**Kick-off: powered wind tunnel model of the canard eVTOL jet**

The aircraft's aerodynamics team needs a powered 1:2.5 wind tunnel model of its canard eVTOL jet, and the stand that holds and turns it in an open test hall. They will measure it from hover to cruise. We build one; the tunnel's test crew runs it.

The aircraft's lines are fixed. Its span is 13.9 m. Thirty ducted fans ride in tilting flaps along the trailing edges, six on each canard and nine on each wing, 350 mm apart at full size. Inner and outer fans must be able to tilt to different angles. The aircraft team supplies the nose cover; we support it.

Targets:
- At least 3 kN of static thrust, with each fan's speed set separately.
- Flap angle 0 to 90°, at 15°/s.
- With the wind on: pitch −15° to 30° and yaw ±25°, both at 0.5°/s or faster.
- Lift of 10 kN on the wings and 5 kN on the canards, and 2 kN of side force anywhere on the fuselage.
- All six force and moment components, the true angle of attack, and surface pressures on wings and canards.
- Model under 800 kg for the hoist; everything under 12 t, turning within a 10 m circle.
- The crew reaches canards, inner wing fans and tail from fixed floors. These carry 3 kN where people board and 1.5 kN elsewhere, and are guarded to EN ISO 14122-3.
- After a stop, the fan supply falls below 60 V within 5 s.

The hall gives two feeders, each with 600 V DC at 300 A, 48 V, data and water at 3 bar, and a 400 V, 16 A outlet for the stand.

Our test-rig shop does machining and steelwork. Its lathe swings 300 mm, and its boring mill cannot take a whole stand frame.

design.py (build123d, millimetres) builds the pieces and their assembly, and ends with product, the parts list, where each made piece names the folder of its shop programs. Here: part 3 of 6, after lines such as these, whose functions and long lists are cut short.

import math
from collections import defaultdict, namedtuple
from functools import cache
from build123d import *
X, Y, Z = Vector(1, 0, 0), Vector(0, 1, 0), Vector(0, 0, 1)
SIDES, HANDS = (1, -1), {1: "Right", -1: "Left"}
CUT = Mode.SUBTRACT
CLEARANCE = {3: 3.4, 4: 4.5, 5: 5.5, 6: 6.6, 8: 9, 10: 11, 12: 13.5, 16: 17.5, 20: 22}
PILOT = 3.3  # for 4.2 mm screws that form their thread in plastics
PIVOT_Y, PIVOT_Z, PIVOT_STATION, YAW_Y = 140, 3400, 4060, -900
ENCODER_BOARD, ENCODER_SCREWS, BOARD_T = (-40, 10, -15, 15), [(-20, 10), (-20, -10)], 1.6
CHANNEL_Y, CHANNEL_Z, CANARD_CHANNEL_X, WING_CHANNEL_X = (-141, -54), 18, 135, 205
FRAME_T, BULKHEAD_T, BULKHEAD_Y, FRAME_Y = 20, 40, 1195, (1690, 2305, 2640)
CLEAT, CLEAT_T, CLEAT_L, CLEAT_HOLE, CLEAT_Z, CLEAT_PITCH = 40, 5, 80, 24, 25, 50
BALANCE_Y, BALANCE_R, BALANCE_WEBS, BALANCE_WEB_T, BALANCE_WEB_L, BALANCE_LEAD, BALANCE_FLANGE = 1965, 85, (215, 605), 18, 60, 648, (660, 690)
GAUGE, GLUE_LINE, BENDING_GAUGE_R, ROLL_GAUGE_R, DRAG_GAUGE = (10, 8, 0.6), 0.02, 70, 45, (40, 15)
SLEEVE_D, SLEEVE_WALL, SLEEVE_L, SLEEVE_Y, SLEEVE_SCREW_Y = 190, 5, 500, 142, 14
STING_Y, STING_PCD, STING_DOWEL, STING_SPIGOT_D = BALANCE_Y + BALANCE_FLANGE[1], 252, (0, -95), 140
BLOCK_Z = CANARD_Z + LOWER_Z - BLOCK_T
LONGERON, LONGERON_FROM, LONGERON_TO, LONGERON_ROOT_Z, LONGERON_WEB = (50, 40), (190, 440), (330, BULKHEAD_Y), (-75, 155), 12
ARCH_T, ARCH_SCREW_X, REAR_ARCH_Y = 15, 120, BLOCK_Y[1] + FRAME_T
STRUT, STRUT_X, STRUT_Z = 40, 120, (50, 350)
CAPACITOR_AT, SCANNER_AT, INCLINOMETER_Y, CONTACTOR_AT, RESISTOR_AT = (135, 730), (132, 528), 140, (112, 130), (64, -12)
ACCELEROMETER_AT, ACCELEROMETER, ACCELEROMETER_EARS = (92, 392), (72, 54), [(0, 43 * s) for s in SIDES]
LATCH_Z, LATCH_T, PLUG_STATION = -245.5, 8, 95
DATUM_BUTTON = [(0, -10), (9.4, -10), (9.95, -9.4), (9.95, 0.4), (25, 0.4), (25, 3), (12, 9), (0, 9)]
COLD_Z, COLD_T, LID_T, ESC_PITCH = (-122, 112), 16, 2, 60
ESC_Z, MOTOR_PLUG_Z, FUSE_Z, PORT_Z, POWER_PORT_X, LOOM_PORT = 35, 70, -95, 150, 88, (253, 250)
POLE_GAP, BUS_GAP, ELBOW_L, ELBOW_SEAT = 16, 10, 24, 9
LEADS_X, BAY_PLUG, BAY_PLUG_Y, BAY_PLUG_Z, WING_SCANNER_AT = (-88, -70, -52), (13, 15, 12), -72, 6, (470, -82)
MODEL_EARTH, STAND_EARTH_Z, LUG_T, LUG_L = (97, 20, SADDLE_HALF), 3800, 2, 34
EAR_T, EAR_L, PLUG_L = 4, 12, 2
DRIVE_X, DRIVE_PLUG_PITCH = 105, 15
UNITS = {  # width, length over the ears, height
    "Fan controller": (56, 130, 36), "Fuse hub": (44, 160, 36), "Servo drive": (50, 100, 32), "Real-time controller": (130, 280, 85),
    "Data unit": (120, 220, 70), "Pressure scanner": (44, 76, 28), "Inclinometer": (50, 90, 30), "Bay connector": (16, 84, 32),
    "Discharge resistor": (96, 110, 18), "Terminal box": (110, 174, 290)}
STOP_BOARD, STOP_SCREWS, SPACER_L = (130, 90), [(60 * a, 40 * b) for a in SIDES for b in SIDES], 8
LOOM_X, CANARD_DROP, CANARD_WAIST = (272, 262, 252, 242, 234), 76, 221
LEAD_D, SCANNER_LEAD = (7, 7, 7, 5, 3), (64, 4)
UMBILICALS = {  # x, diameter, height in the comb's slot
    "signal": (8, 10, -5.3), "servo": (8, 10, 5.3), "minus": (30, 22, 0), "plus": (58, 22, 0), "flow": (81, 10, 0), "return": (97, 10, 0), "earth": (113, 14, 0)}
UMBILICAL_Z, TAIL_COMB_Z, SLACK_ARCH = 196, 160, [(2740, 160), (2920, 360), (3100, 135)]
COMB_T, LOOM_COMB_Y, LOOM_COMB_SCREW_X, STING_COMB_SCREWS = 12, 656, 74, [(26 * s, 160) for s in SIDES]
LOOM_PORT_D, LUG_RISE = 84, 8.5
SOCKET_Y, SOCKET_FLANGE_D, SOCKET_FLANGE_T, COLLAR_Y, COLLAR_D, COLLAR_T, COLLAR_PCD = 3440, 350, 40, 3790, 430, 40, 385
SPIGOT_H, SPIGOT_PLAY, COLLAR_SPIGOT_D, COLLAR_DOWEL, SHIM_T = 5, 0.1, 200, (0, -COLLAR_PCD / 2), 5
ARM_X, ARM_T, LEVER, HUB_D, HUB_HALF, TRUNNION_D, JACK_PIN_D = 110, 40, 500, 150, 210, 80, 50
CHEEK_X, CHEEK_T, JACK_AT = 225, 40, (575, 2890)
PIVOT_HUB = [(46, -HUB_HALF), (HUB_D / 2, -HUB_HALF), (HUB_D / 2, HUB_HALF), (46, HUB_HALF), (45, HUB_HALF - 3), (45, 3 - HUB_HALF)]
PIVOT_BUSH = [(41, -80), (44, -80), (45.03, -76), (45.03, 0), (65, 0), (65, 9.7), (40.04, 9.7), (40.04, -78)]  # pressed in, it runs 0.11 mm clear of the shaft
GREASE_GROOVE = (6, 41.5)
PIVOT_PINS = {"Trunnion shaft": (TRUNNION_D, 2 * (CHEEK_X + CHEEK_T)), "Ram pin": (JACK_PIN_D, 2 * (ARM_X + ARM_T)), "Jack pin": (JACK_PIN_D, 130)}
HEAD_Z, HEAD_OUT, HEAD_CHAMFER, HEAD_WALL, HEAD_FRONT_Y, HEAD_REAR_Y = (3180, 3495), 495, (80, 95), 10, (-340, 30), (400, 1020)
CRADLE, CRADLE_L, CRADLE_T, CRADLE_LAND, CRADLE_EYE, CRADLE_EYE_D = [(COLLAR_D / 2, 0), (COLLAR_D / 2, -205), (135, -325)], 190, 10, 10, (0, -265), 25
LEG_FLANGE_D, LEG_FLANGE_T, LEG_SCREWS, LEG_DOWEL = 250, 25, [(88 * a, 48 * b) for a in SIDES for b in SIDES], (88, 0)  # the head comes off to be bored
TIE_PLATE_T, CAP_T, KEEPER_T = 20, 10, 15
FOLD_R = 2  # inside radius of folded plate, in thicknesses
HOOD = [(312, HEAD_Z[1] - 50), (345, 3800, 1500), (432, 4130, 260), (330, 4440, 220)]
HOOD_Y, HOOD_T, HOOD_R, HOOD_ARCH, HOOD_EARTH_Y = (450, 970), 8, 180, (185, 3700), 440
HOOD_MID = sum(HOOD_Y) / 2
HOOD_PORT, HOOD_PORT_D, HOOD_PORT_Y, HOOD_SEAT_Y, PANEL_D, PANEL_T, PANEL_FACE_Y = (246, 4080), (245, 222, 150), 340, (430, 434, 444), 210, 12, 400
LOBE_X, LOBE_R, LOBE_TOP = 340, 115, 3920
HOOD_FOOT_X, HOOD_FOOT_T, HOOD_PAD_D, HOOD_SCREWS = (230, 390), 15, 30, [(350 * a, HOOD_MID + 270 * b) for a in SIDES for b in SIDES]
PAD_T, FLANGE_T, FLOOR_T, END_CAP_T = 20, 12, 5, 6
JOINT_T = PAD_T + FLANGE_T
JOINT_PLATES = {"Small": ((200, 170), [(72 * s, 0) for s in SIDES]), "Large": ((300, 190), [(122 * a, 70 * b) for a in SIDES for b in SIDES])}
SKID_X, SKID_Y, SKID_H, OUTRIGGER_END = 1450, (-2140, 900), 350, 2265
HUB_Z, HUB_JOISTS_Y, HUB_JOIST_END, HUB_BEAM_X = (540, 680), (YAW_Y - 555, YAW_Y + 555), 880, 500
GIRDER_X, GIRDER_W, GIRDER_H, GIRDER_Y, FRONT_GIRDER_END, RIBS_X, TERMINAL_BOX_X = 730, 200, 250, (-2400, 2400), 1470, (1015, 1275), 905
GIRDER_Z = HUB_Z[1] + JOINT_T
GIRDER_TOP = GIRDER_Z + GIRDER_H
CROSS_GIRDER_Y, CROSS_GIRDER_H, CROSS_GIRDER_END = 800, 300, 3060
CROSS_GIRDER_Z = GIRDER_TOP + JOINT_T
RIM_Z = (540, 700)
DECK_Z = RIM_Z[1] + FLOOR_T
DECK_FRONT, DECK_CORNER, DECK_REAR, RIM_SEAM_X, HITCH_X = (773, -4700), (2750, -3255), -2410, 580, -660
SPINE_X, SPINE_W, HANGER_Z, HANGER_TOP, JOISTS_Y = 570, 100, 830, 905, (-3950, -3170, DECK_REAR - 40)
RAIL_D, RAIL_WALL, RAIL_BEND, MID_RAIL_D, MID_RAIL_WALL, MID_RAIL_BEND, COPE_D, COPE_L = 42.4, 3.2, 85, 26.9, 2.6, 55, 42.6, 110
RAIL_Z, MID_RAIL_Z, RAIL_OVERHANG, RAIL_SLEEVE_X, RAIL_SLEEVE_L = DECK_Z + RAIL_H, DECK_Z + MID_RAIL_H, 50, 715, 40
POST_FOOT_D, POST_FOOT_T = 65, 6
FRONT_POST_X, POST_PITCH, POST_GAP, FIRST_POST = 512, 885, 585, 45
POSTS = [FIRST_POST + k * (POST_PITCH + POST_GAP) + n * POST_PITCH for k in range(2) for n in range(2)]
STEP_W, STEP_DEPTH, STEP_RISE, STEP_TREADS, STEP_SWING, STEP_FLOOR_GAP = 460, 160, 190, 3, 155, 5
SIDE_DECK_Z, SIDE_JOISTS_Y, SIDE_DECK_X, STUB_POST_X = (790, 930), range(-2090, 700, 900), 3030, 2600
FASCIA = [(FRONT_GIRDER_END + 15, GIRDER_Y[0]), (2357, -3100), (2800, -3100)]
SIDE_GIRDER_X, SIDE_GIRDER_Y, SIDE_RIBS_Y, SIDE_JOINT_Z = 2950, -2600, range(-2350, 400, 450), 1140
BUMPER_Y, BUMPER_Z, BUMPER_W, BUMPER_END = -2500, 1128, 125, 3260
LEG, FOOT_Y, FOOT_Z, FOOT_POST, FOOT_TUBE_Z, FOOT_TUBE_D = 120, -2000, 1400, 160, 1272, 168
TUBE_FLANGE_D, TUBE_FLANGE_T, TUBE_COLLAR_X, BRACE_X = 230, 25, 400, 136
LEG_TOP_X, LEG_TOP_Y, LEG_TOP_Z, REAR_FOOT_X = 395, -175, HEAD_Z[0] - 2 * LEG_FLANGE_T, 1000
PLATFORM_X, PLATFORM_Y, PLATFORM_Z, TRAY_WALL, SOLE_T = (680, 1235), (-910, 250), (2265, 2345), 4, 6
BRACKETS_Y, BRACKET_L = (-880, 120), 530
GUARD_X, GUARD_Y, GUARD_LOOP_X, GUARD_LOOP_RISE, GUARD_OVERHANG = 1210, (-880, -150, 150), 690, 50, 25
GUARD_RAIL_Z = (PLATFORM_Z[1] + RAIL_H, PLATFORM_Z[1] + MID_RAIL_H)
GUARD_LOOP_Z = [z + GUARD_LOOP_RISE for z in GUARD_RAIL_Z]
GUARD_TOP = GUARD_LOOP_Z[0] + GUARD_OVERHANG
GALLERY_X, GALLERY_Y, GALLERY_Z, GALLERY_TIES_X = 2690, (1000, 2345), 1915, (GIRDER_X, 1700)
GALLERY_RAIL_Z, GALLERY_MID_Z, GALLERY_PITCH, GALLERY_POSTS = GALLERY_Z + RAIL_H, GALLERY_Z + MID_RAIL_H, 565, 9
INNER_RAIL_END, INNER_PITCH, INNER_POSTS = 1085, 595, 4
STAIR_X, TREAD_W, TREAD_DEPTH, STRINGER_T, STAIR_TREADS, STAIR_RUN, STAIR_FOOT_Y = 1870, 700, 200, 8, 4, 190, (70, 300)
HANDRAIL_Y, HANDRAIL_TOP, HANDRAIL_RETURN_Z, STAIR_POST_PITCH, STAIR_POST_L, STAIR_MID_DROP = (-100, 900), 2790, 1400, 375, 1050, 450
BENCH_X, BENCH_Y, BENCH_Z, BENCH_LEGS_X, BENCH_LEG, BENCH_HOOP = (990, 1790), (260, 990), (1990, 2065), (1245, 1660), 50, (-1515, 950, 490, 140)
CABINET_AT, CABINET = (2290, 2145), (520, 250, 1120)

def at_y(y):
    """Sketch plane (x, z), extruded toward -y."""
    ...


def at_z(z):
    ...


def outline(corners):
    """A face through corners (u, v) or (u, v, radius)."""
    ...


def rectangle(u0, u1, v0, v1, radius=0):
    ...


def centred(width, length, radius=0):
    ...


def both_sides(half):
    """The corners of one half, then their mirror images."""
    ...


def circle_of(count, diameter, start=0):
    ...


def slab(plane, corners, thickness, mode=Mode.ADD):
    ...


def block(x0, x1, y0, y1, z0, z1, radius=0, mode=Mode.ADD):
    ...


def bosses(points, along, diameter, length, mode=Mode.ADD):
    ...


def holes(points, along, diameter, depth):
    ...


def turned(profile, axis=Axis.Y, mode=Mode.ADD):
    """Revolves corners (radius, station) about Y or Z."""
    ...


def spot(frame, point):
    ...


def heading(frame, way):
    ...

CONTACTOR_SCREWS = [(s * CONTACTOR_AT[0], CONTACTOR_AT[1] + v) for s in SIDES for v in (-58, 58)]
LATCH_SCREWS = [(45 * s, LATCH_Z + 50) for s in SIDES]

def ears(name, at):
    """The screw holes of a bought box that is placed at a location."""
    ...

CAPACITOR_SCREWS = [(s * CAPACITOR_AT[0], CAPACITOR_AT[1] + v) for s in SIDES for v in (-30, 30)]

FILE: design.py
def make_belly_latch():
    """Its lip holds the front edge of the belly shell."""
    with BuildPart() as latch:
        add(sawn(BARS["Belly latch"]))
        holes([(0, z - LATCH_Z, x + BARS["Belly latch"].length / 2) for x, z in LATCH_SCREWS], X, CLEARANCE[6], LATCH_T)
    return latch.part


def make_datum_button():
    with BuildPart() as button:
        turned(DATUM_BUTTON, Axis.Z)
    return button.part


# ---------------------------------------------------------------- electrics


def boxed_unit(name, sockets=()):
    """A bought box with a screw ear at each end, and its plugs as (place, way, diameter)."""
    width, length, height = UNITS[name]
    with BuildPart() as unit:
        block(-width / 2, width / 2, -length / 2, length / 2, 0, EAR_T, 3)
        block(-width / 2, width / 2, -length / 2 + EAR_L, length / 2 - EAR_L, EAR_T, height, 3)
        holes(ears(name, Location()), Z, CLEARANCE[4], EAR_T)
        for at, way, diameter in sockets:
            bosses([at], way, diameter, PLUG_L)
    return unit.part


def end_plugs(name, z, diameter, across=(0,)):
    return [((x, s * (UNITS[name][1] / 2 - EAR_L), z), s * Y, diameter) for s in SIDES for x in across]


def make_fan_controller():
    return boxed_unit("Fan controller", [((0, MOTOR_PLUG_Z - ESC_Z, UNITS["Fan controller"][2]), Z, 18), end_plugs("Fan controller", 22, 16)[1]])


def make_fuse_hub():
    return boxed_unit("Fuse hub", [*end_plugs("Fuse hub", 22, 18, (-BUS_GAP, BUS_GAP)), *(((UNITS["Fuse hub"][0] / 2, k * ESC_PITCH, 22), X, 10) for k in (-1, 0, 1))])


def make_servo_drive():
    return boxed_unit("Servo drive", [*end_plugs("Servo drive", 20, 12, (-DRIVE_PLUG_PITCH, 0, DRIVE_PLUG_PITCH)), *(((UNITS["Servo drive"][0] / 2, 15 * s, 20), X, 12) for s in SIDES)])


def make_real_time_controller():
    return boxed_unit("Real-time controller", end_plugs("Real-time controller", 50, 14, (-45, -18, 0, 18, 45)))


def make_data_unit():
    return boxed_unit("Data unit", end_plugs("Data unit", 50, 14, (-45, -18, 0, 18, 45)))


def make_pressure_scanner():
    return boxed_unit("Pressure scanner", end_plugs("Pressure scanner", 18, 10))


def make_inclinometer():
    return boxed_unit("Inclinometer", end_plugs("Inclinometer", 18, 10)[:1])


def make_discharge_resistor():
    return boxed_unit("Discharge resistor", end_plugs("Discharge resistor", 12, 7)[:1])


def make_terminal_box():
    return boxed_unit("Terminal box", [((UNITS["Terminal box"][0] / 2, 30 * s, 70), X, 16) for s in SIDES])


def make_bay_connector():
    """Three keyed, latching 2 x 2 plugs of 5.7 mm pitch, so that a flap or a fan comes off without its loom."""
    (width, height, proud), half, z = BAY_PLUG, UNITS["Bay connector"][0] / 2, CHANNEL_Z - BAY_PLUG_Z
    with BuildPart() as connector:
        add(boxed_unit("Bay connector"))
        for y in (x - LEADS_X[1] for x in LEADS_X):
            block(-half - proud, half + proud, y - width / 2, y + width / 2, z - height / 2, z + height / 2)
            for s in SIDES:
                block(s * half, s * (half + proud - 2), y - 2, y + 2, z, z + height / 2 + 4)
    return connector.part


def make_earth_lug():
    with BuildPart() as lug:
        block(-10, 10, -10, LUG_L - 14, 0, LUG_T, 4)
        bosses([(0, LUG_L, LUG_RISE)], -Y, 16, 20)
        holes([(0, 0, 0)], Z, 8.4, LUG_T)
    return lug.part


def make_contactor():
    with BuildPart() as contactor:
        turned([(0, 0), (48, 0), (48, -80, 8), (0, -80)])
        slab(at_y(0), rectangle(-14, 14, -68, 68, 8), 6)
        holes([(0, 0, z - CONTACTOR_AT[1]) for _, z in CONTACTOR_SCREWS[:2]], -Y, CLEARANCE[6], 6)
    return contactor.part


def make_link_capacitor():
    with BuildPart() as can:
        turned([(0, 0), (50, 0), (50, -62, 6), (0, -62)], Axis.Z)
        holes([(0, y - CAPACITOR_AT[1], 0) for _, y in CAPACITOR_SCREWS[:2]], -Z, 6, 14)
    return can.part


def make_accelerometer():
    (diameter, height), (_, ear) = ACCELEROMETER, ACCELEROMETER_EARS[0]
    with BuildPart() as can:
        turned([(0, 0), (diameter / 2, 0), (diameter / 2, -height, 10), (0, -height)], Axis.Z)
        block(-8, 8, -ear - 6, ear + 6, -EAR_T, 0, 4)
        bosses([(0, 0, -14)], Y, 9, diameter / 2 + PLUG_L)
        holes([(u, v, 0) for u, v in ACCELEROMETER_EARS], -Z, CLEARANCE[4], EAR_T)
    return can.part


def make_hose_elbow():
    rise = PORT_Z - COLD_Z[1]
    with BuildPart() as elbow:
        turned([(0, -9), (5, -9), (5, 0), (7.5, 0), (7.5, rise + 8), (0, rise + 8)])
        bosses([(0, rise, 0)], -Z, 14, ELBOW_L)
        holes([(0, -9, 0)], Y, 6, rise + 13)
        holes([(0, rise, 0)], -Z, 5.5, ELBOW_SEAT)
        holes([(0, rise, -ELBOW_SEAT)], -Z, 10.1, ELBOW_L)
    return elbow.part


def comb(y, half_width, back, mouth, floor, slots):
    """A plate whose slots (x, width) grip cables."""
    slab(at_y(y), rectangle(-half_width, half_width, back, mouth, 3), COMB_T)
    for x, width in {(s * x, width) for x, width in slots for s in SIDES}:
        slab(at_y(y), rectangle(x - width / 2, x + width / 2, floor, 2 * mouth - floor, 0.4 * width), COMB_T, CUT)


def make_loom_comb():
    with BuildPart() as clamp:
        comb(LOOM_COMB_Y + COMB_T / 2, 84, -46, BLOCK_Z, -38, [*((x - CANARD_WAIST, d) for x, d in zip(LOOM_X, LEAD_D)), SCANNER_LEAD])
        holes([(s * LOOM_COMB_SCREW_X, LOOM_COMB_Y, BLOCK_Z) for s in SIDES], -Z, PILOT, 16)
    return clamp.part


def make_sting_comb():
    with BuildPart() as clamp:
        comb(SOCKET_Y, 126, 148, UMBILICAL_Z + 18, UMBILICAL_Z - 11, [lane[:2] for lane in UMBILICALS.values()])
        holes([(x, SOCKET_Y, z) for x, z in STING_COMB_SCREWS], -Y, 12.3, COMB_T)
    return clamp.part


def grommet(bore, hole, wall):
    r = hole / 2
    with BuildPart() as rubber:
        turned([(bore / 2, -2), (bore / 2 + 2, -4), (r + 3, -4), (r + 3, 0), (r, 0), (r, wall), (r + 3, wall), (r + 3, wall + 4), (bore / 2 + 2, wall + 4), (bore / 2, wall + 2)])
    return rubber.part


def make_grommet():
    return grommet(LOOM_PORT_D - 10, LOOM_PORT_D, BULKHEAD_T)


def make_strain_gauge():
    with BuildPart() as gauge:
        slab(Plane.XY, centred(*GAUGE[:2]), GAUGE[2])
    return gauge.part


def make_stop_board():
    with BuildPart() as board:
        Box(*STOP_BOARD, BOARD_T, align=(Align.CENTER, Align.CENTER, Align.MIN))
        holes([(x, y, 0) for x, y in STOP_SCREWS], Z, 3.2, BOARD_T)
    return board.part


def make_board_spacer():
    return ring(3.2, 6, SPACER_L)


# ---------------------------------------------------------------- sawn bars and bent tubes

Bar = namedtuple("Bar", "section length start end place copes", defaults=[()])
Bent = namedtuple("Bent", "section corners radius copes")

def bar(section, a, b, across, cut_a=None, cut_b=None):
    """A length of stock from a to b with its width along across; its ends are square, or lie in planes with the given normals."""
    a, b = Vector(a), Vector(b)
    along = (b - a).normalized()
    plane = Plane(a, across - along * across.dot(along), along)

    def angles(normal):
        return tuple(round(math.degrees(math.atan(-normal.dot(way) / normal.dot(along))), 3) for way in (plane.x_dir, plane.y_dir)) if normal else (0, 0)
    return Bar(section, round((b - a).length, 2), angles(cut_a), angles(cut_b), Location(plane))


def horn(section):
    """How far short of a rail's axis a tube is sawn, so that the horns of its cope are as thick as its wall."""
    return math.ceil(math.sqrt((COPE_D / 2) ** 2 - (section["d"] / 2 - section["wall"]) ** 2))


def coped(section, a, b, rail_a=None, rail_b=None, mitre=None):
    """A tube from a to b. Where an end lies on the axis of a rail, which runs along rail_a or rail_b, it is coped to that; else b may be mitred."""
    a, b = Vector(a), Vector(b)
    along, ends, cuts = (b - a).normalized(), [a, b], [None, mitre]
    for k, rail in enumerate((rail_a, rail_b)):
        if rail:
            cuts[k] = (along - rail * along.dot(rail)).normalized()
            ends[k] += along * ((-1) ** k * horn(section) / cuts[k].dot(along))
    stock = bar(section, *ends, mitre or rail_a or rail_b, *cuts)
    own = stock.place.inverse()
    return stock._replace(copes=[(spot(own, point), heading(own, rail)) for point, rail in ((a, rail_a), (b, rail_b)) if rail])


def inset(corners, by):
    """A level run of corners, moved to its left."""
    points = [Vector(c) for c in corners]
    normals = [Z.cross(b - a).normalized() for a, b in zip(points, points[1:])]
    return [p + (m + n) * (by / (1 + m.dot(n))) for p, m, n in zip(points, [normals[0], *normals], [*normals, normals[-1]])]


def mitred(section, names, corners, z):
    """A level run of bars, mitred to each other, whose outer faces, or axes if they are tubes, pass through corners."""
    points = inset([(x, y, z) for x, y in corners], section.get("w", 0) / 2)
    ways = [(b - a).normalized() for a, b in zip(points, points[1:])]
    cuts = [None, *(m + n for m, n in zip(ways, ways[1:])), None]
    return {name: bar(section, points[k], points[k + 1], Z.cross(ways[k]), cuts[k], cuts[k + 1]) for k, name in enumerate(names) if name}


def hollow(w, h, wall, r=None):
    return {"type": "box", "w": w, "h": h, "wall": wall, "r": r or 2 * wall}


def cut_copes(stock):
    for point, rail in stock.copes:
        holes([point - rail * (COPE_L / 2)], rail, COPE_D, COPE_L)


def sawn(stock):
    size = stock.section
    with BuildPart() as piece:
        with BuildSketch(at_z(-400)):
            if size["type"] == "box":
                RectangleRounded(size["w"], size["h"], size["r"])
                RectangleRounded(size["w"] - 2 * size["wall"], size["h"] - 2 * size["wall"], size["r"] - size["wall"], mode=CUT)
            elif size["type"] == "tube":
                Circle(size["d"] / 2)
                Circle(size["d"] / 2 - size["wall"], mode=CUT)
            elif size["type"] == "angle":
                Rectangle(size["w"], size["wall"], align=Align.MIN)
                Rectangle(size["wall"], size["h"], align=Align.MIN)
            elif size["type"] == "beam":
                Rectangle(size["w"], size["h"])
                Rectangle(size["w"], size["h"] - 2 * size["flange"], mode=CUT)
                Rectangle(size["wall"], size["h"])
            else:
                Rectangle(size["w"], size["h"])
        extrude(amount=stock.length + 800)
        for z, cut, way in ((0, stock.start, 1), (stock.length, stock.end, -1)):
            split(bisect_by=Plane((0, 0, z), z_dir=Vector(*(-math.tan(math.radians(a)) for a in cut), 1) * way))
        cut_copes(stock)
    return piece.part


def left(v):
    return Vector(-v.X, v.Y, v.Z)


def other_side(place, thickness=0):
    """The same bar on the left; a plate of a thickness is turned over."""
    plane = Plane(place * Pos(0, 0, thickness) * Rot(180, 0, 0) if thickness else place)
    return Location(Plane(*(left(v) for v in (plane.origin, plane.x_dir, plane.z_dir))))


def bent(section, corners, radius, coped_ends=()):
    """A tube through corners (x, z). Its first (0) or last (-1) corner may lie on the axis of an upright post, to which it is coped."""
    corners, copes = [Vector(c) for c in corners], []
    for end in coped_ends:
        copes.append((Vector(corners[end].X, 0, corners[end].Y), Z))
        corners[end] += (corners[1 + 3 * end] - corners[end]).normalized() * horn(section)
    return Bent(section, [(c.X, c.Y) for c in corners], radius, copes)


def bent_rail(stock):
    (x0, z0), (x1, z1) = stock.corners[:2]
    with BuildPart() as rail:
        with BuildLine(Plane.XZ) as path:
            FilletPolyline(*stock.corners, radius=stock.radius)
        with BuildSketch(Plane((x0, 0, z0), Y, (x1 - x0, 0, z1 - z0))):
            Circle(stock.section["d"] / 2)
            Circle(stock.section["d"] / 2 - stock.section["wall"], mode=CUT)
        sweep(path=path.wire())
        cut_copes(stock)
    return rail.part


RAIL, MID_RAIL = ({"type": "tube", "d": d, "wall": wall} for d, wall in ((RAIL_D, RAIL_WALL), (MID_RAIL_D, MID_RAIL_WALL)))
SKID, RIM, JOIST, POST, GALLERY_BEAM = hollow(200, SKID_H, 10), hollow(80, RIM_Z[1] - RIM_Z[0], 4), hollow(80, 140, 4), hollow(80, 80, 5), hollow(80, 200, 4)
HUB_JOIST, GIRDER, CROSS_GIRDER = (hollow(GIRDER_W, h, 8) for h in (HUB_Z[1] - HUB_Z[0], GIRDER_H, CROSS_GIRDER_H))
SIDE_GIRDER = {"type": "beam", "w": 160, "h": 330, "wall": 7.5, "flange": 11.5}  # IPE 330
SIDE_BEAM, HANGER, BUMPER, BENCH_POST = hollow(60, 140, 5), hollow(SPINE_W, SPINE_W, 6), hollow(BUMPER_W, BUMPER_W, 5), hollow(BENCH_LEG, BENCH_LEG, 4)
RIM_MID, RIM_HALF, HUB_MID, GIRDER_MID, SIDE_DECK_MID = sum(RIM_Z) / 2, RIM["w"] / 2, sum(HUB_Z) / 2, GIRDER_Z + GIRDER_H / 2, sum(SIDE_DECK_Z) / 2
GIRDER_IN, GIRDER_OUT, FRONT_GIRDER_Y, CROSS_GIRDER_MID = GIRDER_X - GIRDER_W / 2, GIRDER_X + GIRDER_W / 2, GIRDER_Y[0] + GIRDER_W / 2, CROSS_GIRDER_Z + CROSS_GIRDER_H / 2
SPINE_OUT, SPINE_END, HANGER_Y = SPINE_X + SPINE_W / 2, HUB_JOISTS_Y[0] - GIRDER_W / 2 - JOINT_T, GIRDER_Y[0] - JOINT_T - SPINE_W / 2
SIDE_FLOOR_Z, SIDE_FRONT_Y, SIDE_GIRDER_END = SIDE_DECK_Z[1] + FLOOR_T, SIDE_JOISTS_Y[0] - RIM_HALF, CROSS_GIRDER_Y - GIRDER_W / 2 - JOINT_T
SIDE_GIRDER_Z, STUB_POST_AT = SIDE_FLOOR_Z + SIDE_GIRDER["h"] / 2, (STUB_POST_X, FASCIA[-1][1] + RIM_HALF)
EDGE = (Vector(DECK_CORNER) - Vector(DECK_FRONT)).normalized()
EDGE_IN = Z.cross(EDGE)
LEG_FOOT, LEG_TOP = Vector(GIRDER_X, FOOT_Y, FOOT_Z), Vector(LEG_TOP_X, LEG_TOP_Y, LEG_TOP_Z)
REAR_FOOT, REAR_TOP = Vector(REAR_FOOT_X, CROSS_GIRDER_Y, CROSS_GIRDER_Z + CROSS_GIRDER_H + JOINT_T), Vector(LEG_TOP_X, CROSS_GIRDER_Y, LEG_TOP_Z)
LEG_OUT = (LEG_TOP - LEG_FOOT).cross(Z).normalized()
LEG_UNDER = (LEG_TOP - LEG_FOOT).cross(LEG_OUT).normalized()
BRACE_SHARE, TIE_SHARE, LUG_SHARE = 0.34, 0.865, 0.92  # of a front leg's length
BRACE_FOOT = Vector(BRACE_X, FOOT_Y, FOOT_TUBE_Z + FOOT_TUBE_D / 2 + FLANGE_T)
GALLERY_UNDER = GALLERY_Z - FLOOR_T - GALLERY_BEAM["h"]
GALLERY_MID, GALLERY_JOINT_Y = GALLERY_UNDER + GALLERY_BEAM["h"] / 2, GALLERY_Y[0] - JOINT_T
GALLERY_RAIL_X, GALLERY_RAIL_Y = GALLERY_X - RIM_HALF, (GALLERY_Y[0] + RIM_HALF, GALLERY_Y[1] - RIM_HALF)
REAR_POSTS_X, INNER_POSTS_X = ([pitch * (k - (count - 1) / 2) for k in range(count)] for pitch, count in ((GALLERY_PITCH, GALLERY_POSTS), (INNER_PITCH, INNER_POSTS)))
SIDE_POSTS_Y = (GALLERY_RAIL_Y[0], GALLERY_RAIL_Y[1] - GALLERY_RAIL_X + REAR_POSTS_X[-1])
STRINGERS_X, STAIR_RISE = (STAIR_X, STAIR_X + STRINGER_T + TREAD_W), (GALLERY_Z - SIDE_FLOOR_Z) / (STAIR_TREADS + 1)
STAIR_SLOPE, HANDRAIL_X = (Y + Z).normalized(), STRINGERS_X[1] + STRINGER_T + RAIL_D / 2
STAIR_POST_TOP = Vector(HANDRAIL_X, HANDRAIL_Y[1], HANDRAIL_TOP) - (Y + Z) * (2 * STAIR_POST_PITCH)
BENCH_LEG_Y, JOINT_HALF = GALLERY_JOINT_Y - BENCH_LEG / 2, JOINT_PLATES["Small"][0][1] / 2


def on_edge(distance, inset, z):
    """A point along the deck's slanting edge, from its front corner."""
    return Vector(*DECK_FRONT, z) + EDGE * distance + EDGE_IN * inset


def inside_rim(y):
    """On the inner face of the slanting rim beam at y."""
    return on_edge((y - on_edge(0, RIM["w"], 0).Y) / EDGE.Y, RIM["w"], RIM_MID)


def on_leg(share, out):
    """A point on the outer (1) or inner (-1) face of the right front leg."""
    return LEG_FOOT + (LEG_TOP - LEG_FOOT) * share + LEG_OUT * (out * LEG / 2)


def side_beam_ends():
    """On the underside of the right front leg, and on the front of the rear one."""
    z = PLATFORM_Z[0] - SOLE_T - SIDE_BEAM["h"] / 2
    faces = [(LEG_FOOT + LEG_UNDER * (LEG / 2), LEG_TOP - LEG_FOOT), (REAR_FOOT - Y * (LEG / 2), REAR_TOP - REAR_FOOT)]
    return [foot + up * ((z - foot.Z) / up.Z) for foot, up in faces]


TERMINAL_BOX = Pos(TERMINAL_BOX_X, FRONT_GIRDER_Y, GIRDER_TOP) * Rot(0, 0, 90)
BARS = {
    "Cleat": bar({"type": "angle", "w": CLEAT, "h": CLEAT, "wall": CLEAT_T}, (0, 0, 0), (0, 0, CLEAT_L), X),
    "Balance sleeve": bar({"type": "tube", "d": SLEEVE_D, "wall": SLEEVE_WALL}, *((0, BALANCE_Y + SLEEVE_Y + y, 0) for y in (0, SLEEVE_L)), Z),
    "Belly latch": bar({"type": "angle", "w": 50, "h": 70, "wall": LATCH_T}, (-75, BULKHEAD_Y - LATCH_T, LATCH_Z), (75, BULKHEAD_Y - LATCH_T, LATCH_Z), Y),
    **{f"{hand} longeron": bar({"type": "rect", "w": LONGERON[0], "h": LONGERON_ROOT_Z[1] - LONGERON_ROOT_Z[0]},
                               *((s * x, y, sum(LONGERON_ROOT_Z) / 2) for x, y in (LONGERON_FROM, LONGERON_TO)), X, None, Y) for s, hand in HANDS.items()},
    "Nose strut": bar({"type": "rect", "w": STRUT, "h": STRUT}, (STRUT_X, REAR_ARCH_Y, STRUT_Z[0]), (STRUT_X, BULKHEAD_Y, STRUT_Z[1]), Z, Y, Y),
    "Sting socket": bar({"type": "tube", "d": 324, "wall": 12.5}, (0, SOCKET_Y + SOCKET_FLANGE_T, 0), (0, COLLAR_Y, 0), X),
    "Skid": bar(SKID, *((SKID_X, y, SKID_H / 2) for y in SKID_Y), X),
    "Outrigger": bar(SKID, *((x, 0, SKID_H / 2) for x in (SKID_X + SKID["w"] / 2, OUTRIGGER_END)), Y),
    "Base beam": bar(SKID, *((s * (SKID_X - SKID["w"] / 2), 0, SKID_H / 2) for s in SIDES), Y),
    # Hub frame and girders
    "Hub joist": bar(HUB_JOIST, *((s * HUB_JOIST_END, 0, HUB_MID) for s in SIDES), Y),
    "Hub beam": bar(JOIST, *((HUB_BEAM_X, y + s * GIRDER_W / 2, HUB_MID) for s, y in zip(SIDES, HUB_JOISTS_Y)), X),
    "Front girder": bar(GIRDER, *((s * FRONT_GIRDER_END, FRONT_GIRDER_Y, GIRDER_MID) for s in SIDES), Y),
    "Long girder": bar(GIRDER, *((GIRDER_X, y, GIRDER_MID) for y in (GIRDER_Y[0] + GIRDER_W, GIRDER_Y[1])), X),
    "Floor joist": bar(JOIST, *((s * GIRDER_IN, 0, GIRDER_TOP - FLOOR_T - JOIST["h"] / 2) for s in SIDES), Y),
    "Cross girder": bar(CROSS_GIRDER, *((s * CROSS_GIRDER_END, CROSS_GIRDER_Y, CROSS_GIRDER_MID) for s in SIDES), Y),
    # Front deck
    "Spine": bar(hollow(SPINE_W, RIM["h"], 6), *((SPINE_X, y, RIM_MID) for y in (DECK_FRONT[1] + RIM["w"], SPINE_END)), X),
    "Spine link": bar(RIM, *((s * (SPINE_OUT - SPINE_W), 0, RIM_MID) for s in SIDES), Y),
    "Short joist": bar(RIM, (SPINE_OUT, JOISTS_Y[0], RIM_MID), inside_rim(JOISTS_Y[0]), Y, None, EDGE_IN),
    "Joist": bar(RIM, *((x, JOISTS_Y[1], RIM_MID) for x in (SPINE_OUT, DECK_CORNER[0] - RIM["w"])), Y),
    "Front rim": bar(RIM, *((s * RIM_SEAM_X, DECK_FRONT[1] + RIM_HALF, RIM_MID) for s in SIDES), Y),
    **mitred(RIM, ["Rim stub", "Slanting rim", "Side rim", "Rear rim"], [(RIM_SEAM_X, DECK_FRONT[1]), DECK_FRONT, DECK_CORNER, (DECK_CORNER[0], DECK_REAR), (SPINE_OUT, DECK_REAR)], RIM_MID),
    "Hanger": bar(HANGER, *((SPINE_X, HANGER_Y, z) for z in (RIM_Z[1], HANGER_TOP)), X),
    "Hitch socket": bar(hollow(70, 70, 5), *((HITCH_X, DECK_FRONT[1] - 35, z) for z in (RIM_Z[0], 780)), X),
    "Rail post": coped(RAIL, (0, 0, RIM_Z[0]), (0, 0, RAIL_Z), None, X),
    "Side rail": bar(RAIL, *(on_edge(d, -RAIL_D / 2, RAIL_Z) for d in (POSTS[2] - RAIL_OVERHANG, POSTS[3] + RAIL_OVERHANG)), Z),
    "Mid rail": coped(MID_RAIL, (0, 0, MID_RAIL_Z), (POST_PITCH, 0, MID_RAIL_Z), Z, Z),
    "Front mid rail": coped(MID_RAIL, *((s * FRONT_POST_X, DECK_FRONT[1] - RAIL_D / 2, MID_RAIL_Z) for s in SIDES), Z, Z),
    "Step tread": bar(hollow(STEP_DEPTH, 30, 2), *((0, 0, s * (STEP_W / 2 - STRINGER_T)) for s in SIDES), X),
    # Side decks
    "Side joist": bar(JOIST, *((x, 0, SIDE_DECK_MID) for x in (GIRDER_OUT + JOINT_T, SIDE_DECK_X - END_CAP_T)), Y),
    **mitred(JOIST, ["Inner fascia", "Slanting fascia", "Front fascia", "Outer fascia"], [(FASCIA[0][0], SIDE_FRONT_Y), *FASCIA, (FASCIA[-1][0], SIDE_FRONT_Y)], SIDE_DECK_MID),
    "Stub post": bar(POST, *((*STUB_POST_AT, z) for z in (DECK_Z + JOINT_T, SIDE_DECK_Z[0])), X),
    "Side girder": bar(SIDE_GIRDER, *((SIDE_GIRDER_X, y, SIDE_GIRDER_Z) for y in (SIDE_GIRDER_Y, SIDE_GIRDER_END)), X),
    "Bumper arm": bar(BUMPER, *((x, BUMPER_Y, BUMPER_Z) for x in (SIDE_GIRDER_X + SIDE_GIRDER["wall"] / 2, BUMPER_END)), Y),
    # A-frame
    "Foot post": bar(hollow(FOOT_POST, FOOT_POST, 10), *((GIRDER_X, FOOT_Y, z) for z in (GIRDER_TOP + JOINT_T, FOOT_Z - CAP_T)), X),
    "Foot tube": bar({"type": "tube", "d": FOOT_TUBE_D, "wall": 8}, *((s * (GIRDER_X - FOOT_POST / 2 - TUBE_FLANGE_T), FOOT_Y, FOOT_TUBE_Z) for s in SIDES), Y),
    "Front leg": bar(hollow(LEG, LEG, 8, 12), LEG_FOOT, LEG_TOP, Z, Z, Z),
    "Rear leg": bar(hollow(LEG, LEG, 8, 12), REAR_FOOT, REAR_TOP, Z, Z, Z),
    "Tie beam": bar(hollow(100, 120, 6), left(on_leg(TIE_SHARE, -1)), on_leg(TIE_SHARE, -1), Y, left(LEG_OUT), LEG_OUT),
    "Right brace": bar(hollow(70, 70, 5), BRACE_FOOT, on_leg(BRACE_SHARE, -1), LEG_OUT, Z, LEG_OUT),
    "Left brace": bar(hollow(70, 70, 5), left(BRACE_FOOT), left(on_leg(BRACE_SHARE, -1)), left(LEG_OUT), Z, left(LEG_OUT)),
    "Right side beam": bar(SIDE_BEAM, *side_beam_ends(), X, LEG_UNDER, Y),
    "Left side beam": bar(SIDE_BEAM, *map(left, side_beam_ends()), X, left(LEG_UNDER), Y),
    "Guard corner post": bar(RAIL, *((GUARD_X, GUARD_Y[0], z) for z in (PLATFORM_Z[1], GUARD_TOP)), X),
    "Guard post": coped(RAIL, *((GUARD_X, GUARD_Y[1], z) for z in (PLATFORM_Z[1], GUARD_RAIL_Z[0])), None, Y),
    "Guard mid rail": coped(RAIL, *((GUARD_X, y, GUARD_RAIL_Z[1]) for y in GUARD_Y[:2]), Z, Z),
    # Gallery, stairs and benches
    **mitred(GALLERY_BEAM, [None, "Gallery beam", "Gallery end beam"], [(-GALLERY_X, GALLERY_Y[1]), *rectangle(-GALLERY_X, GALLERY_X, *GALLERY_Y)], GALLERY_MID),
    "Gallery tie": bar(JOIST, *((0, y + s * RIM["w"], GALLERY_Z - FLOOR_T - JOIST["h"] / 2) for s, y in zip(SIDES, GALLERY_Y)), X),
    "Gallery post": bar(POST, *((GIRDER_X, 0, z) for z in (GIRDER_TOP + JOINT_T, GALLERY_UNDER)), X),
    **mitred(RAIL, ["Gallery side rail", "Gallery rear rail"],
             both_sides([(GALLERY_RAIL_X, GALLERY_RAIL_Y[0] - RAIL_OVERHANG), (GALLERY_RAIL_X, GALLERY_RAIL_Y[1])]), GALLERY_RAIL_Z),
    "Gallery rail post": coped(RAIL, (0, 0, GALLERY_Z + POST_FOOT_T), (0, 0, GALLERY_RAIL_Z), None, X),
    "Rear mid rail": coped(MID_RAIL, *((x, GALLERY_RAIL_Y[1], GALLERY_MID_Z) for x in (0, GALLERY_PITCH)), Z, Z),
    "Side mid rail": coped(MID_RAIL, *((GALLERY_RAIL_X, y, GALLERY_MID_Z) for y in SIDE_POSTS_Y), Z, Z),
    "Corner mid rail": coped(MID_RAIL, (REAR_POSTS_X[-1] - GALLERY_RAIL_X, 0, GALLERY_MID_Z), (0, 0, GALLERY_MID_Z), Z, None, X - Y),
    "Inner rail": bar(RAIL, *((s * INNER_RAIL_END, GALLERY_RAIL_Y[0], GALLERY_RAIL_Z) for s in SIDES), Z),
    "Inner mid rail": coped(MID_RAIL, *((x, GALLERY_RAIL_Y[0], GALLERY_MID_Z) for x in (0, INNER_PITCH)), Z, Z),
    "Tread": bar(hollow(TREAD_DEPTH, 40, 3), (STAIR_X + STRINGER_T, 0, -20), (STRINGERS_X[1], 0, -20), Y),
    "Stair post": coped(RAIL, STAIR_POST_TOP - Z * STAIR_POST_L, STAIR_POST_TOP, None, STAIR_SLOPE),
    "Stair mid rail": coped(MID_RAIL, *(STAIR_POST_TOP - Z * STAIR_MID_DROP + (Y + Z) * run for run in (0, STAIR_POST_PITCH)), Z, Z),
    "Bench leg": bar(BENCH_POST, *((0, BENCH_LEG_Y, z) for z in (GALLERY_MID - JOINT_HALF, BENCH_Z[1] - TRAY_WALL)), X),
}
BENT = {
    "Front rail": bent(RAIL, both_sides([(p.X, p.Y - DECK_FRONT[1]) for p in (
        on_edge(d, -RAIL_D / 2, 0) for d in (POSTS[1] + RAIL_OVERHANG, -RAIL_D / 2 * EDGE.Y / (1 + EDGE.X)))]), RAIL_BEND),
    "Guard loop": bent(RAIL, rectangle(GUARD_X, GUARD_LOOP_X, *GUARD_LOOP_Z), RAIL_BEND, (0, -1)),
    "Guard rail": bent(RAIL, [*rectangle(GUARD_Y[0], GUARD_Y[2], *GUARD_RAIL_Z)[:3], (GUARD_Y[1], GUARD_RAIL_Z[1])], RAIL_BEND, (0, -1)),
    "Stair rail": bent(RAIL, [(HANDRAIL_Y[1], GALLERY_UNDER), (HANDRAIL_Y[1], HANDRAIL_TOP), (HANDRAIL_Y[0], HANDRAIL_TOP + HANDRAIL_Y[0] - HANDRAIL_Y[1]),
                              (HANDRAIL_Y[0], HANDRAIL_RETURN_Z), (STAIR_POST_TOP.Y, HANDRAIL_RETURN_Z)], RAIL_BEND, (-1,)),
    "Bench hoop": bent(MID_RAIL, both_sides([(-BENCH_HOOP[2] / 2, 0), (-BENCH_HOOP[2] / 2, BENCH_HOOP[3])]), MID_RAIL_BEND, ())}


def make_sting_socket():
    return sawn(BARS["Sting socket"])


def make_skid():
    return sawn(BARS["Skid"])


def make_outrigger():
    return sawn(BARS["Outrigger"])


def make_base_beam():
    return sawn(BARS["Base beam"])


def make_hub_joist():
    return sawn(BARS["Hub joist"])


def make_hub_beam():
    return sawn(BARS["Hub beam"])


def make_front_girder():
    own = BARS["Front girder"].place.inverse()
    with BuildPart() as girder:
        add(sawn(BARS["Front girder"]))
        holes(ears("Terminal box", own * TERMINAL_BOX), heading(own, -Z), 4, 10)
    return girder.part


def make_long_girder():
    return sawn(BARS["Long girder"])


def make_floor_joist():
    return sawn(BARS["Floor joist"])


def make_cross_girder():
    return sawn(BARS["Cross girder"])


def make_spine():
    return sawn(BARS["Spine"])


def make_spine_link():
    return sawn(BARS["Spine link"])


def make_short_joist():
    return sawn(BARS["Short joist"])


def make_joist():
    return sawn(BARS["Joist"])


def make_front_rim():
    return sawn(BARS["Front rim"])


def make_rim_stub():
    return sawn(BARS["Rim stub"])


def make_slanting_rim():
    return sawn(BARS["Slanting rim"])


def make_side_rim():
    return sawn(BARS["Side rim"])


def make_rear_rim():
    return sawn(BARS["Rear rim"])


def make_hanger():
    return sawn(BARS["Hanger"])


def make_hitch_socket():
    return sawn(BARS["Hitch socket"])


def make_rail_post():
    return sawn(BARS["Rail post"])


def make_side_rail():
    return sawn(BARS["Side rail"])


def make_mid_rail():
    return sawn(BARS["Mid rail"])


def make_front_mid_rail():
    return sawn(BARS["Front mid rail"])


def make_step_tread():
    return sawn(BARS["Step tread"])


def make_side_joist():
    return sawn(BARS["Side joist"])


def make_inner_fascia():
    return sawn(BARS["Inner fascia"])


def make_slanting_fascia():
    return sawn(BARS["Slanting fascia"])


def make_front_fascia():
    return sawn(BARS["Front fascia"])


def make_outer_fascia():
    return sawn(BARS["Outer fascia"])


def make_stub_post():
    return sawn(BARS["Stub post"])


def make_side_girder():
    return sawn(BARS["Side girder"])


def make_bumper_arm():
    return sawn(BARS["Bumper arm"])


def make_foot_post():
    return sawn(BARS["Foot post"])


def make_foot_tube():
    return sawn(BARS["Foot tube"])


def make_front_leg():
    return sawn(BARS["Front leg"])


def make_rear_leg():
    return sawn(BARS["Rear leg"])


def make_tie_beam():
    return sawn(BARS["Tie beam"])


def make_right_brace():
    return sawn(BARS["Right brace"])


def make_left_brace():
    return sawn(BARS["Left brace"])


def make_right_side_beam():
    return sawn(BARS["Right side beam"])


def make_left_side_beam():
    return sawn(BARS["Left side beam"])


def make_guard_corner_post():
    return sawn(BARS["Guard corner post"])


def make_guard_post():
    return sawn(BARS["Guard post"])


def make_guard_mid_rail():
    return sawn(BARS["Guard mid rail"])


def make_gallery_beam():
    return sawn(BARS["Gallery beam"])


def make_gallery_end_beam():
    return sawn(BARS["Gallery end beam"])


def make_gallery_tie():
    return sawn(BARS["Gallery tie"])


def make_gallery_post():
    return sawn(BARS["Gallery post"])


def make_gallery_side_rail():
    return sawn(BARS["Gallery side rail"])


def make_gallery_rear_rail():
    return sawn(BARS["Gallery rear rail"])


def make_gallery_rail_post():
    return sawn(BARS["Gallery rail post"])


def make_rear_mid_rail():
    return sawn(BARS["Rear mid rail"])


def make_side_mid_rail():
    return sawn(BARS["Side mid rail"])


def make_corner_mid_rail():
    return sawn(BARS["Corner mid rail"])


def make_inner_rail():
    return sawn(BARS["Inner rail"])


def make_inner_mid_rail():
    return sawn(BARS["Inner mid rail"])


def make_tread():
    return sawn(BARS["Tread"])


def make_stair_post():
    return sawn(BARS["Stair post"])


def make_stair_mid_rail():
    return sawn(BARS["Stair mid rail"])


def make_bench_leg():
    return sawn(BARS["Bench leg"])


def make_front_rail():
    return bent_rail(BENT["Front rail"])


def make_guard_loop():
    return bent_rail(BENT["Guard loop"])


def make_guard_rail():
    return bent_rail(BENT["Guard rail"])


def make_stair_rail():
    return bent_rail(BENT["Stair rail"])


def make_bench_hoop():
    return bent_rail(BENT["Bench hoop"])


# ---------------------------------------------------------------- plates of head and stand

HEAD_SECTION = [(CHEEK_X + CHEEK_T, HEAD_Z[0]), (HEAD_OUT, HEAD_Z[0]), (HEAD_OUT, HEAD_Z[1] - HEAD_CHAMFER[1]), (HEAD_OUT - HEAD_CHAMFER[0], HEAD_Z[1]), (CHEEK_X + CHEEK_T, HEAD_Z[1])]
CRADLE_SECTION = [(p.X, p.Y) for p in inset(both_sides(CRADLE[1:])[::-1], CRADLE_LAND)]
TRAYS = {name: tuple(high - low for low, high in spans) for name, spans in (("Platform tray", (PLATFORM_X, PLATFORM_Y, PLATFORM_Z)), ("Bench top", (BENCH_X, BENCH_Y, BENCH_Z)))}
CABINET_FACE, CABINET_FOOT = -CABINET[1] / 2, CABINET[0] / 2 + 25
CABINET_SCREWS = [(CABINET_AT[0] + CABINET_FOOT * s, CABINET_AT[1]) for s in SIDES]
PANEL_SCREWS = [(s * HOOD_PORT[0], HOOD_PORT[1] + v) for s in SIDES for v in (-90, 90)]


def flat_plate(shape, thickness, *patterns):
    """A plate of corners, or a disc of a diameter, with patterns of holes (diameter, centres)."""
    with BuildPart() as plate:
        if isinstance(shape, list):
            slab(Plane.XY, shape, thickness)
        else:
            bosses([(0, 0, 0)], Z, shape, thickness)
        for diameter, centres in patterns:
            holes([(x, y, 0) for x, y in centres], Z, diameter, thickness)
    return plate.part


def keeper_screws(diameter, centre=(0, 0)):
    """The three screws in the flange of a pivot pin."""
    return [(centre[0] + u, centre[1] + v) for u, v in circle_of(3, diameter + 36, 90)]


def fixture_holes(diameter):
    """Just inside a spigot, register or rim: screws there hold the weldment down while its seat is faced."""
    return [(x, y, -SPIGOT_H) for x, y in circle_of(6, round(diameter) - 20)]


def make_socket_flange():
    """Its face and the sting's register are milled after welding, as are the seats of collar, head plate, base plate and hub plate."""
    with BuildPart() as flange:
        add(flat_plate(SOCKET_FLANGE_D, SOCKET_FLANGE_T, (100, [(0, 0)]), (16, circle_of(12, STING_PCD, 15)), (8, STING_COMB_SCREWS)))
        holes([(0, 0, SOCKET_FLANGE_T)], -Z, STING_SPIGOT_D, 10)
        holes(fixture_holes(STING_SPIGOT_D) + fixture_holes(SOCKET_FLANGE_D), Z, CLEARANCE[5], 60)
        holes([(*STING_DOWEL, SOCKET_FLANGE_T)], -Z, 16, 20)
    return flange.part


def make_sting_collar():
    with BuildPart() as collar:
        add(flat_plate(COLLAR_D, COLLAR_T, (150, [(0, 0)]), (CLEARANCE[20], circle_of(12, COLLAR_PCD, 15))))
        holes([(0, 0, 0)], Z, COLLAR_SPIGOT_D, SPIGOT_H + 1)
        holes(fixture_holes(COLLAR_SPIGOT_D) + fixture_holes(COLLAR_D), Z, CLEARANCE[5], 60)
        holes([(*COLLAR_DOWEL, 0)], Z, 16, 22)
    return collar.part


def spigot(z, way, diameter, bore):
    """A ring that centres the bore of a diameter."""
    bosses([(0, 0, z)], way, diameter - SPIGOT_PLAY, SPIGOT_H)
    holes([(0, 0, z)], way, bore, SPIGOT_H)
    holes(fixture_holes(diameter), Z, CLEARANCE[5], 60)


def make_head_plate():
    """Round behind the sting's collar; below that it is the front of the cradle."""
    with BuildPart() as plate:
        bosses([(0, 0, 0)], Z, COLLAR_D, ARM_T)
        slab(Plane.XY, both_sides([CRADLE[0], *((x, z, 30) for x, z in CRADLE[1:])]), ARM_T)
        holes([(0, 0, 0)], Z, 120, ARM_T)
        holes([(*CRADLE_EYE, 0)], Z, CRADLE_EYE_D, ARM_T)
        holes([(x, y, 0) for x, y in circle_of(12, COLLAR_PCD, 15)], Z, 20, ARM_T)
        spigot(ARM_T, Z, COLLAR_SPIGOT_D, 120)
        holes([(*COLLAR_DOWEL, ARM_T)], -Z, 16, 20)
    return plate.part


def make_head_arm():
    """Drawn about the pitch axis; the jack pulls on its tail."""
    front = COLLAR_Y + COLLAR_T + ARM_T - PIVOT_STATION
    corners = [(front, -150), (90, -150, 200), (LEVER + 80, -70, 60), (LEVER + 80, 70, 60), (90, 150, 200), (front, 150)]
    return flat_plate(corners, ARM_T, (HUB_D + 0.4, [(0, 0)]), (JACK_PIN_D, [(LEVER, 0)]), (10, keeper_screws(JACK_PIN_D, (LEVER, 0))))


def make_pivot_hub():
    """Its nipple fills the room between the bushes with grease."""
    with BuildPart() as hub:
        turned(PIVOT_HUB, Axis.Z)
        holes([(HUB_D / 2, 0, 0)], -X, 10, HUB_D / 2)
    return hub.part


def make_pivot_bush():
    with BuildPart() as bush:
        turned(PIVOT_BUSH, Axis.Z)
        block(0, GREASE_GROOVE[1], -GREASE_GROOVE[0] / 2, GREASE_GROOVE[0] / 2, PIVOT_BUSH[0][1], PIVOT_BUSH[5][1], mode=CUT)
    return bush.part


def make_pivot_shim():
    """Shims are ground to suit the welded fork, which may be 4 mm off its width."""
    return ring(TRUNNION_D + 1, 130, SHIM_T)


def make_jack_shim():
    return ring(JACK_PIN_D + 1, 96, SHIM_T)


def make_leg_flange():
    """It is bolted and dowelled to its head pad while it is tacked to the leg."""
    return flat_plate(LEG_FLANGE_D, LEG_FLANGE_T, (CLEARANCE[16], LEG_SCREWS), (16, [LEG_DOWEL]))


def make_head_pad():
    return flat_plate(LEG_FLANGE_D, LEG_FLANGE_T, (16, [*LEG_SCREWS, LEG_DOWEL]))


def pin_profile(diameter, length):
    r, flange = diameter / 2 - 0.04, diameter / 2 + 32
    return [(0, -length), (r - 1.5, -length), (r, 3 - length), (r, 0), (flange, 0), (flange, KEEPER_T), (0, KEEPER_T)]


def pivot_pin(diameter, length):
    with BuildPart() as pin:
        turned(pin_profile(diameter, length), Axis.Z)
        holes([(u, v, 0) for u, v in keeper_screws(diameter)], Z, CLEARANCE[10], KEEPER_T)
    return pin.part


def make_trunnion_shaft():
    return pivot_pin(*PIVOT_PINS["Trunnion shaft"])


def make_ram_pin():
    return pivot_pin(*PIVOT_PINS["Ram pin"])


def make_jack_pin():
    return pivot_pin(*PIVOT_PINS["Jack pin"])


def make_pivot_cheek():
    """Drawn in (y, z) of the stand; it carries the pitch axis and the jack's trunnion."""
    (front, rear), (low, high), (jack_y, jack_z) = (HEAD_FRONT_Y[0], HEAD_REAR_Y[1]), HEAD_Z, JACK_AT
    corners = [(front, low), (jack_y - 190, low, 40), (jack_y - 80, jack_z - 85, 60), (jack_y + 80, jack_z - 85, 60), (jack_y + 190, low, 40), (rear, low), (rear, high),
               (PIVOT_Y + 170, high, 40), (PIVOT_Y, high + 55, 150), (PIVOT_Y - 170, high, 40), (front, high)]
    screws = keeper_screws(TRUNNION_D, (PIVOT_Y, PIVOT_Z)) + keeper_screws(JACK_PIN_D, JACK_AT)
    return flat_plate(corners, CHEEK_T, (TRUNNION_D, [(PIVOT_Y, PIVOT_Z)]), (JACK_PIN_D, [JACK_AT]), (10, screws))


def folded(corners, thickness, length):
    """Plate from the press brake, with its outside counter-clockwise through corners."""
    def rounded(points, radius):
        return [(p.X, p.Y, radius) if 0 < k < len(points) - 1 else (p.X, p.Y) for k, p in enumerate(points)]
    return flat_plate(rounded(inset(corners, 0), (FOLD_R + 1) * thickness) + rounded(inset(corners, thickness), FOLD_R * thickness)[::-1], length)


def make_front_head_block():
    return folded(HEAD_SECTION, HEAD_WALL, HEAD_FRONT_Y[1] - HEAD_FRONT_Y[0])


def make_rear_head_block():
    with BuildPart() as head:
        add(folded(HEAD_SECTION, HEAD_WALL, HEAD_REAR_Y[1] - HEAD_REAR_Y[0]))
        holes([(x, HEAD_Z[1], HEAD_REAR_Y[1] - y) for x, y in HOOD_SCREWS[:2]], -Y, 10, HEAD_WALL)
    return head.part


def make_block_face():
    """Closes the front of a head block, and covers the cheek's edge."""
    return flat_plate([(CHEEK_X, HEAD_Z[0]), *((x, z, (FOLD_R + 1) * HEAD_WALL) for x, z in HEAD_SECTION[1:-1]), (CHEEK_X, HEAD_Z[1])], CAP_T)


def make_block_cap():
    first, *corners, last = inset(HEAD_SECTION, HEAD_WALL / 2)
    return flat_plate([(first.X, first.Y), *((p.X, p.Y, (FOLD_R + 0.5) * HEAD_WALL) for p in corners), (last.X, last.Y)], CAP_T)

def make_tie_plate():
    """Closes both rear blocks, and joins the two halves of the fork."""
    return flat_plate(both_sides([(x, z, (FOLD_R + 1) * HEAD_WALL) for x, z in HEAD_SECTION[1:-1]]), TIE_PLATE_T)


def make_cradle():
    return folded(CRADLE_SECTION, CRADLE_T, CRADLE_L)


def hood_body(inside):
    """The housing's outside (0), or its hollow, which lies inside by the wall's thickness."""
    face = outline(both_sides(HOOD))
    with BuildPart() as body:
        slab(at_y(HOOD_Y[1] - inside), Face(face.outer_wire().offset_2d(-inside, Kind.INTERSECTION)) if inside else face, HOOD_Y[1] - HOOD_Y[0] - 2 * inside)
        rims = [edge for end in body.faces().filter_by(Plane.XZ) for edge in end.edges()]
        fillet([edge for edge in rims if edge.center().Z > HEAD_Z[1]], HOOD_R - inside)
        for s in SIDES:
            with Locations((s * LOBE_X, HOOD_MID, LOBE_TOP - LOBE_R)):
                Cylinder(LOBE_R - inside, LOBE_TOP - LOBE_R - HOOD[0][1], rotation=(0, 0, 90 + 90 * s), align=(Align.CENTER, Align.CENTER, Align.MAX))
                Sphere(LOBE_R - inside, 0, rotation=(0, 0, 90 + 90 * s), align=(Align.CENTER, Align.CENTER, Align.MIN))
    return body.part


def hood_casting(stock):
    """The cable housing as it is cast, with stock on its feet and on the seats of their screws, the panels and the earth lug."""
    (outer, bore, throat), (seat, floor, back), base = HOOD_PORT_D, HOOD_SEAT_Y, HEAD_Z[1] - stock
    (arch_half, arch_top), top = HOOD_ARCH, HEAD_Z[1] + HOOD_FOOT_T

    def ports(y):
        return [(s * HOOD_PORT[0], y, HOOD_PORT[1]) for s in SIDES]
    with BuildPart() as hood:
        add(hood_body(0))
        bosses(ports(HOOD_PORT_Y), Y, outer, HOOD_Y[0] + HOOD_R - HOOD_PORT_Y)
        bosses([(0, HOOD_EARTH_Y - stock, STAND_EARTH_Z)], Y, 40, 30)
        add(hood_body(HOOD_T), mode=CUT)
        holes(ports(HOOD_PORT_Y), Y, bore, floor - HOOD_PORT_Y)
        holes(ports(back), Y, bore, HOOD_Y[0] + HOOD_R - back)
        bosses(ports(floor), -Y, PANEL_D + 2, floor - seat + stock)
        holes(ports(HOOD_PORT_Y), Y, throat, back - HOOD_PORT_Y)
        split(bisect_by=at_z(base))
        for s in SIDES:
            block(*sorted(s * x for x in HOOD_FOOT_X), HOOD_SCREWS[1][1] - 25, HOOD_SCREWS[0][1] + 25, base, top, 20)
            bosses([(s * LOBE_X, HOOD_MID, base)], Z, 2 * LOBE_R - HOOD_T, top - base)
        bosses([(x, y, base) for x, y in HOOD_SCREWS], Z, HOOD_PAD_D, top + stock - base)
        slab(at_y(HOOD_MID), rectangle(-arch_half, arch_half, base - 100, arch_top, 60), HOOD_MID - HOOD_PORT_Y, CUT)  # the head's lever swings in here
    return hood.part


def make_cable_housing():
    with BuildPart() as hood:
        add(hood_casting(0))
        holes([(x, y, HEAD_Z[1]) for x, y in HOOD_SCREWS], Z, CLEARANCE[10], HOOD_FOOT_T)
        holes([(x, HOOD_SEAT_Y[0], z) for x, z in PANEL_SCREWS], Y, 6, HOOD_SEAT_Y[2] - HOOD_SEAT_Y[0])
        holes([(0, HOOD_EARTH_Y, STAND_EARTH_Z)], Y, 8, HOOD_Y[0] + HOOD_T - HOOD_EARTH_Y)
    return hood.part


def joint_plate(size, thickness, hole):
    sides, screws = JOINT_PLATES[size]
    return flat_plate(centred(*sides, 10), thickness, (hole, screws))


def make_small_pad():
    return joint_plate("Small", PAD_T, 16)


def make_small_flange():
    return joint_plate("Small", FLANGE_T, CLEARANCE[16])


def make_large_pad():
    return joint_plate("Large", PAD_T, 16)


def make_large_flange():
    return joint_plate("Large", FLANGE_T, CLEARANCE[16])


def end_cap(section):
    """It covers half of the tube's wall, and leaves the other half for the weld."""
    wall = section["wall"]
    return flat_plate(centred(section["w"] - wall, section["h"] - wall, section["r"] - wall / 2), END_CAP_T)


def make_hub_joist_cap():
    return end_cap(HUB_JOIST)


def make_girder_cap():
    return end_cap(GIRDER)


def make_cross_girder_cap():
    return end_cap(CROSS_GIRDER)


def make_hanger_cap():
    return end_cap(HANGER)


def make_joist_cap():
    return end_cap(JOIST)


def make_bumper_cap():
    return end_cap(BUMPER)


def make_bench_leg_cap():
    return end_cap(BENCH_POST)


def make_post_cap():
    return flat_plate(centred(180, 230, 20), CAP_T)


def make_post_foot():
    return flat_plate(POST_FOOT_D, POST_FOOT_T)


def make_skid_cap():
    return flat_plate(centred(SKID["w"] - 10, SKID_H - 10, 16), CAP_T)


def make_girder_rib():
    return flat_plate([(0, 0), (90, 0), (50, GIRDER_H - 20), (0, GIRDER_H - 20)], CAP_T)


def make_side_rib():
    half = SIDE_GIRDER["h"] / 2 - SIDE_GIRDER["flange"] - 0.5
    return flat_plate([(0, 20 - half), (20, -half), (70, -half), (70, half), (20, half), (0, half - 20)], CAP_T)


def make_girder_end_plate():
    half = SIDE_GIRDER["h"] / 2
    return flat_plate(rectangle(-90, 90, -half, half + 10, 10), FLANGE_T, (CLEARANCE[16], [(-45, 110 * k) for k in (-1, 0, 1)]))


def make_lifting_lug():
    return flat_plate(both_sides([(60, 0), (30, 75, 30)]), 2 * CAP_T, (36, [(0, 36)]))


def make_foot_disc():
    return flat_plate(220, 2 * CAP_T)


def make_tube_flange():
    return flat_plate(TUBE_FLANGE_D, TUBE_FLANGE_T)


def make_tube_collar():
    return flat_plate(215, 2 * CAP_T, (FOOT_TUBE_D + 0.3, [(0, 0)]))


def make_brace_seat():
    return flat_plate(centred(2 * BRACE_X + 160, 150, 20), FLANGE_T)


def make_platform_bracket():
    return flat_plate([(0, -SIDE_BEAM["h"]), (60, -SIDE_BEAM["h"]), (BRACKET_L, -30), (BRACKET_L, 0), (0, 0)], FLANGE_T)


def make_platform_sole():
    return flat_plate(centred(TRAYS["Platform tray"][0] + 10, TRAYS["Platform tray"][1] + 10, 10), SOLE_T)


def tray(name):
    """Sheet with its four edges folded down, and open corners; its top lies on z = 0."""
    width, length, depth = TRAYS[name]
    with BuildPart() as sheet:
        for span, run, turn in ((width, length, 0), (length, width, 90)):
            strip = run - 2 * (FOLD_R + 1) * TRAY_WALL
            add(Rot(0, 0, turn) * Location(at_y(strip / 2)) * folded(both_sides([(span / 2, -depth), (span / 2, 0)]), TRAY_WALL, strip))
    return sheet.part


def make_platform_tray():
    return tray("Platform tray")


def make_bench_top():
    return tray("Bench top")
